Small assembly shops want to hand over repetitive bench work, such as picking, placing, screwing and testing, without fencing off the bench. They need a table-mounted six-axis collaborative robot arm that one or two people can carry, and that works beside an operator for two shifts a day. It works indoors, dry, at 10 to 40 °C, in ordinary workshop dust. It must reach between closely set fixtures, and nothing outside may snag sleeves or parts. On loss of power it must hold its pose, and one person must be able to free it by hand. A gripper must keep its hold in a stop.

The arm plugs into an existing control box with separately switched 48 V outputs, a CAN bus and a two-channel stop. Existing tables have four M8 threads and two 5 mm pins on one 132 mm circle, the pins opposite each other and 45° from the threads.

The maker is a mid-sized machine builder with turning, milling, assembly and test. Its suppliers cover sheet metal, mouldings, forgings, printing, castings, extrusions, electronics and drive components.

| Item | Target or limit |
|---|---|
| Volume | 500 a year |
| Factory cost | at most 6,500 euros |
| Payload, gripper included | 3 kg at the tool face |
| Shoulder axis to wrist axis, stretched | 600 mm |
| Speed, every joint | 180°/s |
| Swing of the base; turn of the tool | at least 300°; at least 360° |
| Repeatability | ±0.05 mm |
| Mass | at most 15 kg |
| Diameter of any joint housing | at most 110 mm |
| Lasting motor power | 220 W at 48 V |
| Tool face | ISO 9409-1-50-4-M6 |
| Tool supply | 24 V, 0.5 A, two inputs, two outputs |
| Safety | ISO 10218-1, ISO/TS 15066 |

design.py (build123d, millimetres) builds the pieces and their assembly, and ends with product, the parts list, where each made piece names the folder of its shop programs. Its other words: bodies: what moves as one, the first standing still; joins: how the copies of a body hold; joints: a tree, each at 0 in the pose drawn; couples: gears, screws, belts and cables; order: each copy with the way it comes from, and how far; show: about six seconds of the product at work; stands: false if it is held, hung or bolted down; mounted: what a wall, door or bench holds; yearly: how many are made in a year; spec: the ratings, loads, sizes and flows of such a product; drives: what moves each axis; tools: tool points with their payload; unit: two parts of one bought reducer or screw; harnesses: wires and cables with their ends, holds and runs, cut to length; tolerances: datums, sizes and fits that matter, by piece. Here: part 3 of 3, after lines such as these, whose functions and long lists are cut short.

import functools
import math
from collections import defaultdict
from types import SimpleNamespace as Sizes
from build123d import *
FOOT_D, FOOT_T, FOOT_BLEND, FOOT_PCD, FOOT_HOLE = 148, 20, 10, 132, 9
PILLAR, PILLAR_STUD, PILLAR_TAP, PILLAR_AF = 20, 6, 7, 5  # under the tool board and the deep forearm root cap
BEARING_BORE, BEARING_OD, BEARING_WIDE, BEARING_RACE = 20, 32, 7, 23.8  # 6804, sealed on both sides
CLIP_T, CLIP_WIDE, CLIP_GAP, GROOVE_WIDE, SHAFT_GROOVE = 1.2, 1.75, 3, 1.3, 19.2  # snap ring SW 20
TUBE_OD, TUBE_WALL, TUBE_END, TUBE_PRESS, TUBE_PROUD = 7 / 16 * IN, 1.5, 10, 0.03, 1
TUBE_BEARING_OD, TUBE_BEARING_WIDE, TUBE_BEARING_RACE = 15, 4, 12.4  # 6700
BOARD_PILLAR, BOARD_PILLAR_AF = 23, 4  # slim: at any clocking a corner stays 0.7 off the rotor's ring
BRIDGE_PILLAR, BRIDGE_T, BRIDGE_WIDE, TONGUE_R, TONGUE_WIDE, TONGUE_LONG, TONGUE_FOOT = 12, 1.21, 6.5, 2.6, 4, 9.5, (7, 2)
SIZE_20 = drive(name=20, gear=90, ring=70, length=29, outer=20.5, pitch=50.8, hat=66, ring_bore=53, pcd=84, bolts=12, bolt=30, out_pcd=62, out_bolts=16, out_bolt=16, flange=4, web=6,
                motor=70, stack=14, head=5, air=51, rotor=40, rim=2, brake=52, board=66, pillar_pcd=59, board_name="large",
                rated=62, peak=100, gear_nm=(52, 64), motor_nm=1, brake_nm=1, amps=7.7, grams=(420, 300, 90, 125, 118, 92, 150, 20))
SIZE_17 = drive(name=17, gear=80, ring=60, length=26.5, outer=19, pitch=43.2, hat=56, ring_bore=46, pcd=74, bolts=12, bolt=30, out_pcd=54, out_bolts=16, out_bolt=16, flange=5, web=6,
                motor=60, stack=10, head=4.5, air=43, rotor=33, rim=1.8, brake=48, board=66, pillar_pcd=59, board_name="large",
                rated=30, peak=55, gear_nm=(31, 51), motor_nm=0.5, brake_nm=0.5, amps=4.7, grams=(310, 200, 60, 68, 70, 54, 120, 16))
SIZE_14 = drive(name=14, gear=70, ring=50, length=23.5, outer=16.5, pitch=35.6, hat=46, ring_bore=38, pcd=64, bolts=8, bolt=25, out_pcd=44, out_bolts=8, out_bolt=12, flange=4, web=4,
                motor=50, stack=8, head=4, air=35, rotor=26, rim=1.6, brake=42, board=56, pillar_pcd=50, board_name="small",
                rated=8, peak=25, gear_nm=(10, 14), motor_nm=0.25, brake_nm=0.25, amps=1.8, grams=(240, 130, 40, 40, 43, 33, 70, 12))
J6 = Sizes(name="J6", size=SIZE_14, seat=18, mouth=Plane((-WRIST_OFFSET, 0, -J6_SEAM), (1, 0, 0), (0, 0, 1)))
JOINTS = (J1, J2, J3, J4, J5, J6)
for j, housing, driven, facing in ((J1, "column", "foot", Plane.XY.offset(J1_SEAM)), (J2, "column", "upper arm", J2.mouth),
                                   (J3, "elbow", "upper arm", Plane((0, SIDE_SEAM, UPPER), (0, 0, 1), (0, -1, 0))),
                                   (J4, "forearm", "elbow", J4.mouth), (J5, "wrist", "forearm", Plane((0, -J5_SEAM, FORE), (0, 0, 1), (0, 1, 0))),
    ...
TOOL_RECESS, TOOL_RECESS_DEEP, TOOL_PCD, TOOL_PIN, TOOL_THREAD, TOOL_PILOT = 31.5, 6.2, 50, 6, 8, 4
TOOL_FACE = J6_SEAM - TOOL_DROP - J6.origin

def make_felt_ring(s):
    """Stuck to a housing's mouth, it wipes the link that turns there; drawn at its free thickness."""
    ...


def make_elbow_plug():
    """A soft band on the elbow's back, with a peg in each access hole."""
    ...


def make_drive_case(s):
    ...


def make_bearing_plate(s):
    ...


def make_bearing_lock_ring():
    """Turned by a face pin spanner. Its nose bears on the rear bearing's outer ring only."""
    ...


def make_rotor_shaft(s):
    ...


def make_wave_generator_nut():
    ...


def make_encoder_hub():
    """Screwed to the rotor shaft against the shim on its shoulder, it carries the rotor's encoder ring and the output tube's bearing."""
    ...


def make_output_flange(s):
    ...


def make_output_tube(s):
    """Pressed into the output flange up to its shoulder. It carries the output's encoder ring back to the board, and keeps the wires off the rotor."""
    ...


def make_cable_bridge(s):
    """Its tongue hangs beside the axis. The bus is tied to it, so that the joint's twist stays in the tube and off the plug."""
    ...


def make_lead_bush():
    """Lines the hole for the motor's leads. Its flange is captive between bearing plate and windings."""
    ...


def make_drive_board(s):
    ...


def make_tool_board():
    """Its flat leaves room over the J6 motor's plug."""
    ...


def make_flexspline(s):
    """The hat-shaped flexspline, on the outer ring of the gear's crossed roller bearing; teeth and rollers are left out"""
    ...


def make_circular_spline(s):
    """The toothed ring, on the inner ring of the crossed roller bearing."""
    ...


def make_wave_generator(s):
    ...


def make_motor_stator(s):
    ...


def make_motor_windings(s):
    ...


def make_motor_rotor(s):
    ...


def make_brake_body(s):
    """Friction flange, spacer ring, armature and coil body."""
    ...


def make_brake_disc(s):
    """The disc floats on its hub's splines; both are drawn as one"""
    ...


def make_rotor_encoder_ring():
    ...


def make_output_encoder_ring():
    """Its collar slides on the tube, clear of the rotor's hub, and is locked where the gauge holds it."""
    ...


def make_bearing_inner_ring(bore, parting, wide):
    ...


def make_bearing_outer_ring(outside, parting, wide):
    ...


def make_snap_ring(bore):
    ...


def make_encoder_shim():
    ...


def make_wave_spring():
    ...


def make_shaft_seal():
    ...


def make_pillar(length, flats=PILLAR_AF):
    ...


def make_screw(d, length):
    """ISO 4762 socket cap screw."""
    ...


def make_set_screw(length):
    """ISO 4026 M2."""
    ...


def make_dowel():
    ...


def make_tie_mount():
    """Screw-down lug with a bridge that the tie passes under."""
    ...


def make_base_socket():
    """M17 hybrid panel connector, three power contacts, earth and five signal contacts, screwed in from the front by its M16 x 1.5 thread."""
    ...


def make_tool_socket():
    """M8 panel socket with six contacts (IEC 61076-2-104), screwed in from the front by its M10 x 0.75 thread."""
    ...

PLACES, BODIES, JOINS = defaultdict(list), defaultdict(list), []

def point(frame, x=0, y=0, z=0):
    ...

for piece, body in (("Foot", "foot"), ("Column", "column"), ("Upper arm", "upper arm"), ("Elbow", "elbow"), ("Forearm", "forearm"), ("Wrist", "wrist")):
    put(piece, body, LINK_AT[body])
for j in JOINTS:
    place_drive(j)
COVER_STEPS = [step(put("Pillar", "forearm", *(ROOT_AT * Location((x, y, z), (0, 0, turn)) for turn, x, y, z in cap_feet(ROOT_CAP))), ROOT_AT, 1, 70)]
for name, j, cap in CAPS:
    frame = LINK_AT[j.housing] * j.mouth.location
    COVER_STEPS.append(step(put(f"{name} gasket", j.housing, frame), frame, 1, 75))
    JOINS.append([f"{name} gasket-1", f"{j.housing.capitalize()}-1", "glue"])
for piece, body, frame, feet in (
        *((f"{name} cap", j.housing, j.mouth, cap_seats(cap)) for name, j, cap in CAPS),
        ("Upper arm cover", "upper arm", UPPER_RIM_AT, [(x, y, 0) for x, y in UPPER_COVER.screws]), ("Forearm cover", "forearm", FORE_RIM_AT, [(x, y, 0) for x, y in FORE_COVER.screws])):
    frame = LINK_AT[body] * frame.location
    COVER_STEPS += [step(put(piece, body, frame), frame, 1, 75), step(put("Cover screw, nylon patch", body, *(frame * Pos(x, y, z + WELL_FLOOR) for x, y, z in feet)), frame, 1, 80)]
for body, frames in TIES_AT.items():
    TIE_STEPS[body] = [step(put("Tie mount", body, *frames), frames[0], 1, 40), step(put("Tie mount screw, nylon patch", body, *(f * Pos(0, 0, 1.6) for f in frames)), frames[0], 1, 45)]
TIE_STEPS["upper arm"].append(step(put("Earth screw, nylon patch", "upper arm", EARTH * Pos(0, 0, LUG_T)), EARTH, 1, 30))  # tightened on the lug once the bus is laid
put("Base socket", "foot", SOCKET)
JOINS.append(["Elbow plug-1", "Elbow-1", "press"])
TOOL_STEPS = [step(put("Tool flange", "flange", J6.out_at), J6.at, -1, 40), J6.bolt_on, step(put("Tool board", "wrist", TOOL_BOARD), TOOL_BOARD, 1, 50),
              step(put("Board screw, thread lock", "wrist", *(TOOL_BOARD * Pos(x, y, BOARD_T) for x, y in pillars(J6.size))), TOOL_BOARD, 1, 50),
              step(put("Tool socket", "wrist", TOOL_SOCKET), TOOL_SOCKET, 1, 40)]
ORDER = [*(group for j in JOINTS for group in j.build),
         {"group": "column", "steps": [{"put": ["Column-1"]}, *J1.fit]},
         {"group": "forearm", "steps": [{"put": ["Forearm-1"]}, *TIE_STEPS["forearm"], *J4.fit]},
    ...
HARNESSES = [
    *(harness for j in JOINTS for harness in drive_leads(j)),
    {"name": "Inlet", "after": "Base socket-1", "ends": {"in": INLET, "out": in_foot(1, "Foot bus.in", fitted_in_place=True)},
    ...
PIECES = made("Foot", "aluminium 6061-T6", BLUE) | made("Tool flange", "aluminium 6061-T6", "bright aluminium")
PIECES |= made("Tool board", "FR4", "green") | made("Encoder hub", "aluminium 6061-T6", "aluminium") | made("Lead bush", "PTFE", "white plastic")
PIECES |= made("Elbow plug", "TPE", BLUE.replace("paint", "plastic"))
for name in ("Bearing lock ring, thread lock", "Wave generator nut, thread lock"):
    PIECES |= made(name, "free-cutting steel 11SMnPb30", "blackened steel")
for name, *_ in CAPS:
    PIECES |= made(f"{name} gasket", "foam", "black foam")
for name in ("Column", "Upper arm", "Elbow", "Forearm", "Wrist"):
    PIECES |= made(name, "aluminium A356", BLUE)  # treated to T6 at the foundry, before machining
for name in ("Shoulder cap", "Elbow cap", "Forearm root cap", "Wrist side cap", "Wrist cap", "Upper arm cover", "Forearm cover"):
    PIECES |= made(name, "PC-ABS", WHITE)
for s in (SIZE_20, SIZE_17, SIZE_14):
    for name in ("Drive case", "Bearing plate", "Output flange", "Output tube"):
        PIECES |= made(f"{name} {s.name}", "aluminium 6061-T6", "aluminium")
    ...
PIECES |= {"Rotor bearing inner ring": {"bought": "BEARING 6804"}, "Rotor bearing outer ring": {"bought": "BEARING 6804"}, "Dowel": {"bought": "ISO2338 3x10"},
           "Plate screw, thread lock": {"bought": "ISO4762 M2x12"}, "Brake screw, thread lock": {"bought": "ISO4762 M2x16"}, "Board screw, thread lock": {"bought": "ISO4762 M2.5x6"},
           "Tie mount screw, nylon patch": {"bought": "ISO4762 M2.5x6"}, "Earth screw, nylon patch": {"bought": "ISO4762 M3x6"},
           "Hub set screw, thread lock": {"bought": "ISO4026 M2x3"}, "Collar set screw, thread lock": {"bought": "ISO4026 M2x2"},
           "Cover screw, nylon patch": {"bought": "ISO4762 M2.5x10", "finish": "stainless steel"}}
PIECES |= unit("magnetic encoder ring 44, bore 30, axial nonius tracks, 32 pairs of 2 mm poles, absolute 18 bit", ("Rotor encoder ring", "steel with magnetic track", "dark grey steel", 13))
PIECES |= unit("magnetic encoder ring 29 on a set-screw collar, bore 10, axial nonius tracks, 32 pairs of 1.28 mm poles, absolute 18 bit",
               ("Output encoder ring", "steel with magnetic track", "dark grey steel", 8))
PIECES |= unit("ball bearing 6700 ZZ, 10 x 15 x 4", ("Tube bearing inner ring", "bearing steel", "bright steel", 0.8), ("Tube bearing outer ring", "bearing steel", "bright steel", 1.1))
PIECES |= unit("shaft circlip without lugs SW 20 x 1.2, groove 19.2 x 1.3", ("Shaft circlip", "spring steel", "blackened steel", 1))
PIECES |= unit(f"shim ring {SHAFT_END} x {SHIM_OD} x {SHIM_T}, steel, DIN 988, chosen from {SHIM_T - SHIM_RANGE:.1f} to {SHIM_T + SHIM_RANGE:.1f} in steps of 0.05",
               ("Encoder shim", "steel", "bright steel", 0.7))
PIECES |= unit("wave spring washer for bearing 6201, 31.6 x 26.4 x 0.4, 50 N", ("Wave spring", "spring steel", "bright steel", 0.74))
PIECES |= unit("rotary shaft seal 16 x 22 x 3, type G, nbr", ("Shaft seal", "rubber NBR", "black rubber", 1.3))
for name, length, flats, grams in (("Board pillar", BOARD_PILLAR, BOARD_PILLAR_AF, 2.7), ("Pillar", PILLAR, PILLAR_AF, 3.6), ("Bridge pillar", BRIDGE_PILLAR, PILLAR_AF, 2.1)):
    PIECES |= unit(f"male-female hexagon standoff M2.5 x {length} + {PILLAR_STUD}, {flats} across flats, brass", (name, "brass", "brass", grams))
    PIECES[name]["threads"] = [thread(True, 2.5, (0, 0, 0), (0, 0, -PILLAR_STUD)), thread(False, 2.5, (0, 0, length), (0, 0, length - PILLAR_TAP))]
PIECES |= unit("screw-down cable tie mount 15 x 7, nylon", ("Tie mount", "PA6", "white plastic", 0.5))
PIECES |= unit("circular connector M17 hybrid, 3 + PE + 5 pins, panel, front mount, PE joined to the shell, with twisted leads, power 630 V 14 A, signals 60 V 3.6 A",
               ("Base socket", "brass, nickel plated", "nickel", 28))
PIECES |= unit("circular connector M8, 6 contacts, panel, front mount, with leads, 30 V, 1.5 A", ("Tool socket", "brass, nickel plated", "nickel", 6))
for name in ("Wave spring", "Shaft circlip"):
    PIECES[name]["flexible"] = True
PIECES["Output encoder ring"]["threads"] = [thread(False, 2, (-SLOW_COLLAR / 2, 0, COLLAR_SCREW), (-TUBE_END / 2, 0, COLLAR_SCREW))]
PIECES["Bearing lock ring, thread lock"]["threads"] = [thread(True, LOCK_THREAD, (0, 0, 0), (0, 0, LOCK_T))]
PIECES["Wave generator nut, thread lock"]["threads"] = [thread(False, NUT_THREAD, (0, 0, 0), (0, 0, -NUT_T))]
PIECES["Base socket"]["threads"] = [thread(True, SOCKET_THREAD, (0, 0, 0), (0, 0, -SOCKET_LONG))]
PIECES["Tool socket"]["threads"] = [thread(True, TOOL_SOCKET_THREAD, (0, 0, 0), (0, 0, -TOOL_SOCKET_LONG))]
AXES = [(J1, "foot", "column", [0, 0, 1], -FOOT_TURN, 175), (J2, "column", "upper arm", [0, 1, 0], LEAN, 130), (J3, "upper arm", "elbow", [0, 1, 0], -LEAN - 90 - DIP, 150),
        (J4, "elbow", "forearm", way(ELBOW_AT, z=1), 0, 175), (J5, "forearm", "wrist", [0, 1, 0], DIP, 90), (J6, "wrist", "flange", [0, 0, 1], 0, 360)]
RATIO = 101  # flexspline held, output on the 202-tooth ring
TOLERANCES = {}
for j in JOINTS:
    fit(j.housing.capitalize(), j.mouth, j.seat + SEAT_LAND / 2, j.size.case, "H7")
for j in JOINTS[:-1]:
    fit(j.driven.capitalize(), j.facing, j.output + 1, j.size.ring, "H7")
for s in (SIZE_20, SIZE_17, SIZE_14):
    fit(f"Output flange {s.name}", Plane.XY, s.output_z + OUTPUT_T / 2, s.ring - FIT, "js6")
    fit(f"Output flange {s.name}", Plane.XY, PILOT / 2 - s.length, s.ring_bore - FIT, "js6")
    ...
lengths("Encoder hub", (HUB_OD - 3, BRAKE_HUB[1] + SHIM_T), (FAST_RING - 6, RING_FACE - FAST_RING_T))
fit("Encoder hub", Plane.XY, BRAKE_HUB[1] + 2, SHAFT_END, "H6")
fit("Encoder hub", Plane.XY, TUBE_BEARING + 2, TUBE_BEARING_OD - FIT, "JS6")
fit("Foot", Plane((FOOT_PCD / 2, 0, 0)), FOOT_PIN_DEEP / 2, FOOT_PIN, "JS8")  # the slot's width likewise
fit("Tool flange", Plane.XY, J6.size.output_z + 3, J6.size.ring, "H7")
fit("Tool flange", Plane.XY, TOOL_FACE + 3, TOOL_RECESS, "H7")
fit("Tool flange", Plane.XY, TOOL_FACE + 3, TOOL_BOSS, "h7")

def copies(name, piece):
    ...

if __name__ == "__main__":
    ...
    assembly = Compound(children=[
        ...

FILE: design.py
        *copies("Felt ring 14", make_felt_ring(SIZE_14)),  # Felt ring 14
        *copies("Elbow plug", make_elbow_plug()),  # Elbow plug
        *copies("Drive case 20", make_drive_case(SIZE_20)),  # Drive case 20
        *copies("Bearing plate 20", make_bearing_plate(SIZE_20)),  # Bearing plate 20
        *copies("Rotor shaft 20", make_rotor_shaft(SIZE_20)),  # Rotor shaft 20
        *copies("Output flange 20", make_output_flange(SIZE_20)),  # Output flange 20
        *copies("Output tube 20", make_output_tube(SIZE_20)),  # Output tube 20
        *copies("Flexspline 20", make_flexspline(SIZE_20)),  # Flexspline 20
        *copies("Circular spline 20", make_circular_spline(SIZE_20)),  # Circular spline 20
        *copies("Wave generator 20", make_wave_generator(SIZE_20)),  # Wave generator 20
        *copies("Motor stator 70", make_motor_stator(SIZE_20)),  # Motor stator 70
        *copies("Motor windings 70", make_motor_windings(SIZE_20)),  # Motor windings 70
        *copies("Motor rotor 70", make_motor_rotor(SIZE_20)),  # Motor rotor 70
        *copies("Brake body 52", make_brake_body(SIZE_20)),  # Brake body 52
        *copies("Brake disc 52", make_brake_disc(SIZE_20)),  # Brake disc 52
        *copies("Drive case 17", make_drive_case(SIZE_17)),  # Drive case 17
        *copies("Bearing plate 17", make_bearing_plate(SIZE_17)),  # Bearing plate 17
        *copies("Rotor shaft 17", make_rotor_shaft(SIZE_17)),  # Rotor shaft 17
        *copies("Output flange 17", make_output_flange(SIZE_17)),  # Output flange 17
        *copies("Output tube 17", make_output_tube(SIZE_17)),  # Output tube 17
        *copies("Flexspline 17", make_flexspline(SIZE_17)),  # Flexspline 17
        *copies("Circular spline 17", make_circular_spline(SIZE_17)),  # Circular spline 17
        *copies("Wave generator 17", make_wave_generator(SIZE_17)),  # Wave generator 17
        *copies("Motor stator 60", make_motor_stator(SIZE_17)),  # Motor stator 60
        *copies("Motor windings 60", make_motor_windings(SIZE_17)),  # Motor windings 60
        *copies("Motor rotor 60", make_motor_rotor(SIZE_17)),  # Motor rotor 60
        *copies("Brake body 48", make_brake_body(SIZE_17)),  # Brake body 48
        *copies("Brake disc 48", make_brake_disc(SIZE_17)),  # Brake disc 48
        *copies("Drive case 14", make_drive_case(SIZE_14)),  # Drive case 14
        *copies("Bearing plate 14", make_bearing_plate(SIZE_14)),  # Bearing plate 14
        *copies("Rotor shaft 14", make_rotor_shaft(SIZE_14)),  # Rotor shaft 14
        *copies("Output flange 14", make_output_flange(SIZE_14)),  # Output flange 14
        *copies("Output tube 14", make_output_tube(SIZE_14)),  # Output tube 14
        *copies("Flexspline 14", make_flexspline(SIZE_14)),  # Flexspline 14
        *copies("Circular spline 14", make_circular_spline(SIZE_14)),  # Circular spline 14
        *copies("Wave generator 14", make_wave_generator(SIZE_14)),  # Wave generator 14
        *copies("Motor stator 50", make_motor_stator(SIZE_14)),  # Motor stator 50
        *copies("Motor windings 50", make_motor_windings(SIZE_14)),  # Motor windings 50
        *copies("Motor rotor 50", make_motor_rotor(SIZE_14)),  # Motor rotor 50
        *copies("Brake body 42", make_brake_body(SIZE_14)),  # Brake body 42
        *copies("Brake disc 42", make_brake_disc(SIZE_14)),  # Brake disc 42
        *copies("Drive board large", make_drive_board(SIZE_20)),  # Drive board large
        *copies("Drive board small", make_drive_board(SIZE_14)),  # Drive board small
        *copies("Tool board", make_tool_board()),  # Tool board
        *copies("Cable bridge large", make_cable_bridge(SIZE_20)),  # Cable bridge large
        *copies("Cable bridge small", make_cable_bridge(SIZE_14)),  # Cable bridge small
        *copies("Encoder hub", make_encoder_hub()),  # Encoder hub
        *copies("Bearing lock ring, thread lock", make_bearing_lock_ring()),  # Bearing lock ring, thread lock
        *copies("Wave generator nut, thread lock", make_wave_generator_nut()),  # Wave generator nut, thread lock
        *copies("Lead bush", make_lead_bush()),  # Lead bush
        *copies("Rotor bearing inner ring", make_bearing_inner_ring(BEARING_BORE, BEARING_RACE, BEARING_WIDE)),  # Rotor bearing inner ring
        *copies("Rotor bearing outer ring", make_bearing_outer_ring(BEARING_OD, BEARING_RACE, BEARING_WIDE)),  # Rotor bearing outer ring
        *copies("Tube bearing inner ring", make_bearing_inner_ring(TUBE_END, TUBE_BEARING_RACE, TUBE_BEARING_WIDE)),  # Tube bearing inner ring
        *copies("Tube bearing outer ring", make_bearing_outer_ring(TUBE_BEARING_OD, TUBE_BEARING_RACE, TUBE_BEARING_WIDE)),  # Tube bearing outer ring
        *copies("Shaft circlip", make_snap_ring(SHAFT_GROOVE)),  # Shaft circlip
        *copies("Encoder shim", make_encoder_shim()),  # Encoder shim
        *copies("Rotor encoder ring", make_rotor_encoder_ring()),  # Rotor encoder ring
        *copies("Output encoder ring", make_output_encoder_ring()),  # Output encoder ring
        *copies("Wave spring", make_wave_spring()),  # Wave spring
        *copies("Shaft seal", make_shaft_seal()),  # Shaft seal
        *copies("Board pillar", make_pillar(BOARD_PILLAR, BOARD_PILLAR_AF)),  # Board pillar
        *copies("Pillar", make_pillar(PILLAR)),  # Pillar
        *copies("Bridge pillar", make_pillar(BRIDGE_PILLAR)),  # Bridge pillar
        *copies("Hub set screw, thread lock", make_set_screw(3)),  # Hub set screw, thread lock
        *copies("Collar set screw, thread lock", make_set_screw(2)),  # Collar set screw, thread lock
        *copies("Dowel", make_dowel()),  # Dowel
        *copies("Tie mount", make_tie_mount()),  # Tie mount

        *copies("Base socket", make_base_socket()),  # Base socket
        *copies("Tool socket", make_tool_socket()),  # Tool socket
        *copies("Gear screw 30, thread lock", make_screw(3, 30)),  # Gear screw 30, thread lock
        *copies("Gear screw 25, thread lock", make_screw(3, 25)),  # Gear screw 25, thread lock
        *copies("Output screw 16, thread lock", make_screw(3, 16)),  # Output screw 16, thread lock
        *copies("Output screw 12, thread lock", make_screw(3, 12)),  # Output screw 12, thread lock
        *copies("Plate screw, thread lock", make_screw(2, 12)),  # Plate screw, thread lock
        *copies("Brake screw, thread lock", make_screw(2, 16)),  # Brake screw, thread lock
        *copies("Board screw, thread lock", make_screw(2.5, 6)),  # Board screw, thread lock
        *copies("Tie mount screw, nylon patch", make_screw(2.5, 6)),  # Tie mount screw, nylon patch
        *copies("Earth screw, nylon patch", make_screw(3, 6)),  # Earth screw, nylon patch
        *copies("Cover screw, nylon patch", make_screw(2.5, 10)),  # Cover screw, nylon patch
    ])

product = {
    "name": "Six-axis collaborative robot arm",
    "yearly": 500,
    "pieces": PIECES,
    "bodies": dict(BODIES),
    "joins": JOINS,
    "joints": [*({"name": j.name, "type": "hinge", "on": near, "moves": far, "at": point(j.at, z=-j.size.outer / 2), "axis": axis, "range": [-half - now, half - now]} for j, near, far, axis, now, half in AXES),
               *({"name": f"{j.name} rotor", "type": "hinge", "on": j.housing, "moves": f"{j.name} rotor", "at": point(j.at, z=j.size.stack_z), "axis": axis} for j, _, _, axis, _, _ in AXES)],
    # Each wave generator drives its ring through the held flexspline
    "couples": [{"follows": f"{j.name} rotor", "drive": j.name, "ratio": RATIO if j.housing == near else -RATIO, "between": j.cam + j.spline, "unit": True} for j, near, *_ in AXES],
    "drives": [{"joint": j.name, "by": j.stator + j.magnets, "rated": j.size.rated, "peak": j.size.peak, "speed": 180, "brake": True} for j in JOINTS],
    "tools": [{"on": "Tool flange-1", "at": point(J6.out_at, z=TOOL_FACE), "payload_kg": 3}],
    "harnesses": HARNESSES,
    "tolerances": TOLERANCES,
    "order": ORDER,
    "stands": False,
    "mounted": ["Foot-1"],
    "show": [{"move": {"J1": -35, "J2": -62, "J3": 48, "J5": 14}, "seconds": 1.2}, {"move": {"J2": -25, "J3": 45, "J5": -20}, "seconds": 0.8},
             {"move": {"J1": 55, "J3": 75, "J4": 90, "J5": 45, "J6": 180}, "seconds": 1.5}, {"move": {"J1": 145, "J2": -62, "J3": 48, "J4": 0, "J5": 14, "J6": 90}, "seconds": 1.5},
             {"move": {j.name: 0 for j in JOINTS}, "seconds": 1.5}],
    "spec": {"grams": 12500, "volts": 48, "watts": 220, "mates": [["Tool flange-1", f"PCD {TOOL_PCD}"], ["Foot-1", f"PCD {FOOT_PCD}"]]},
}
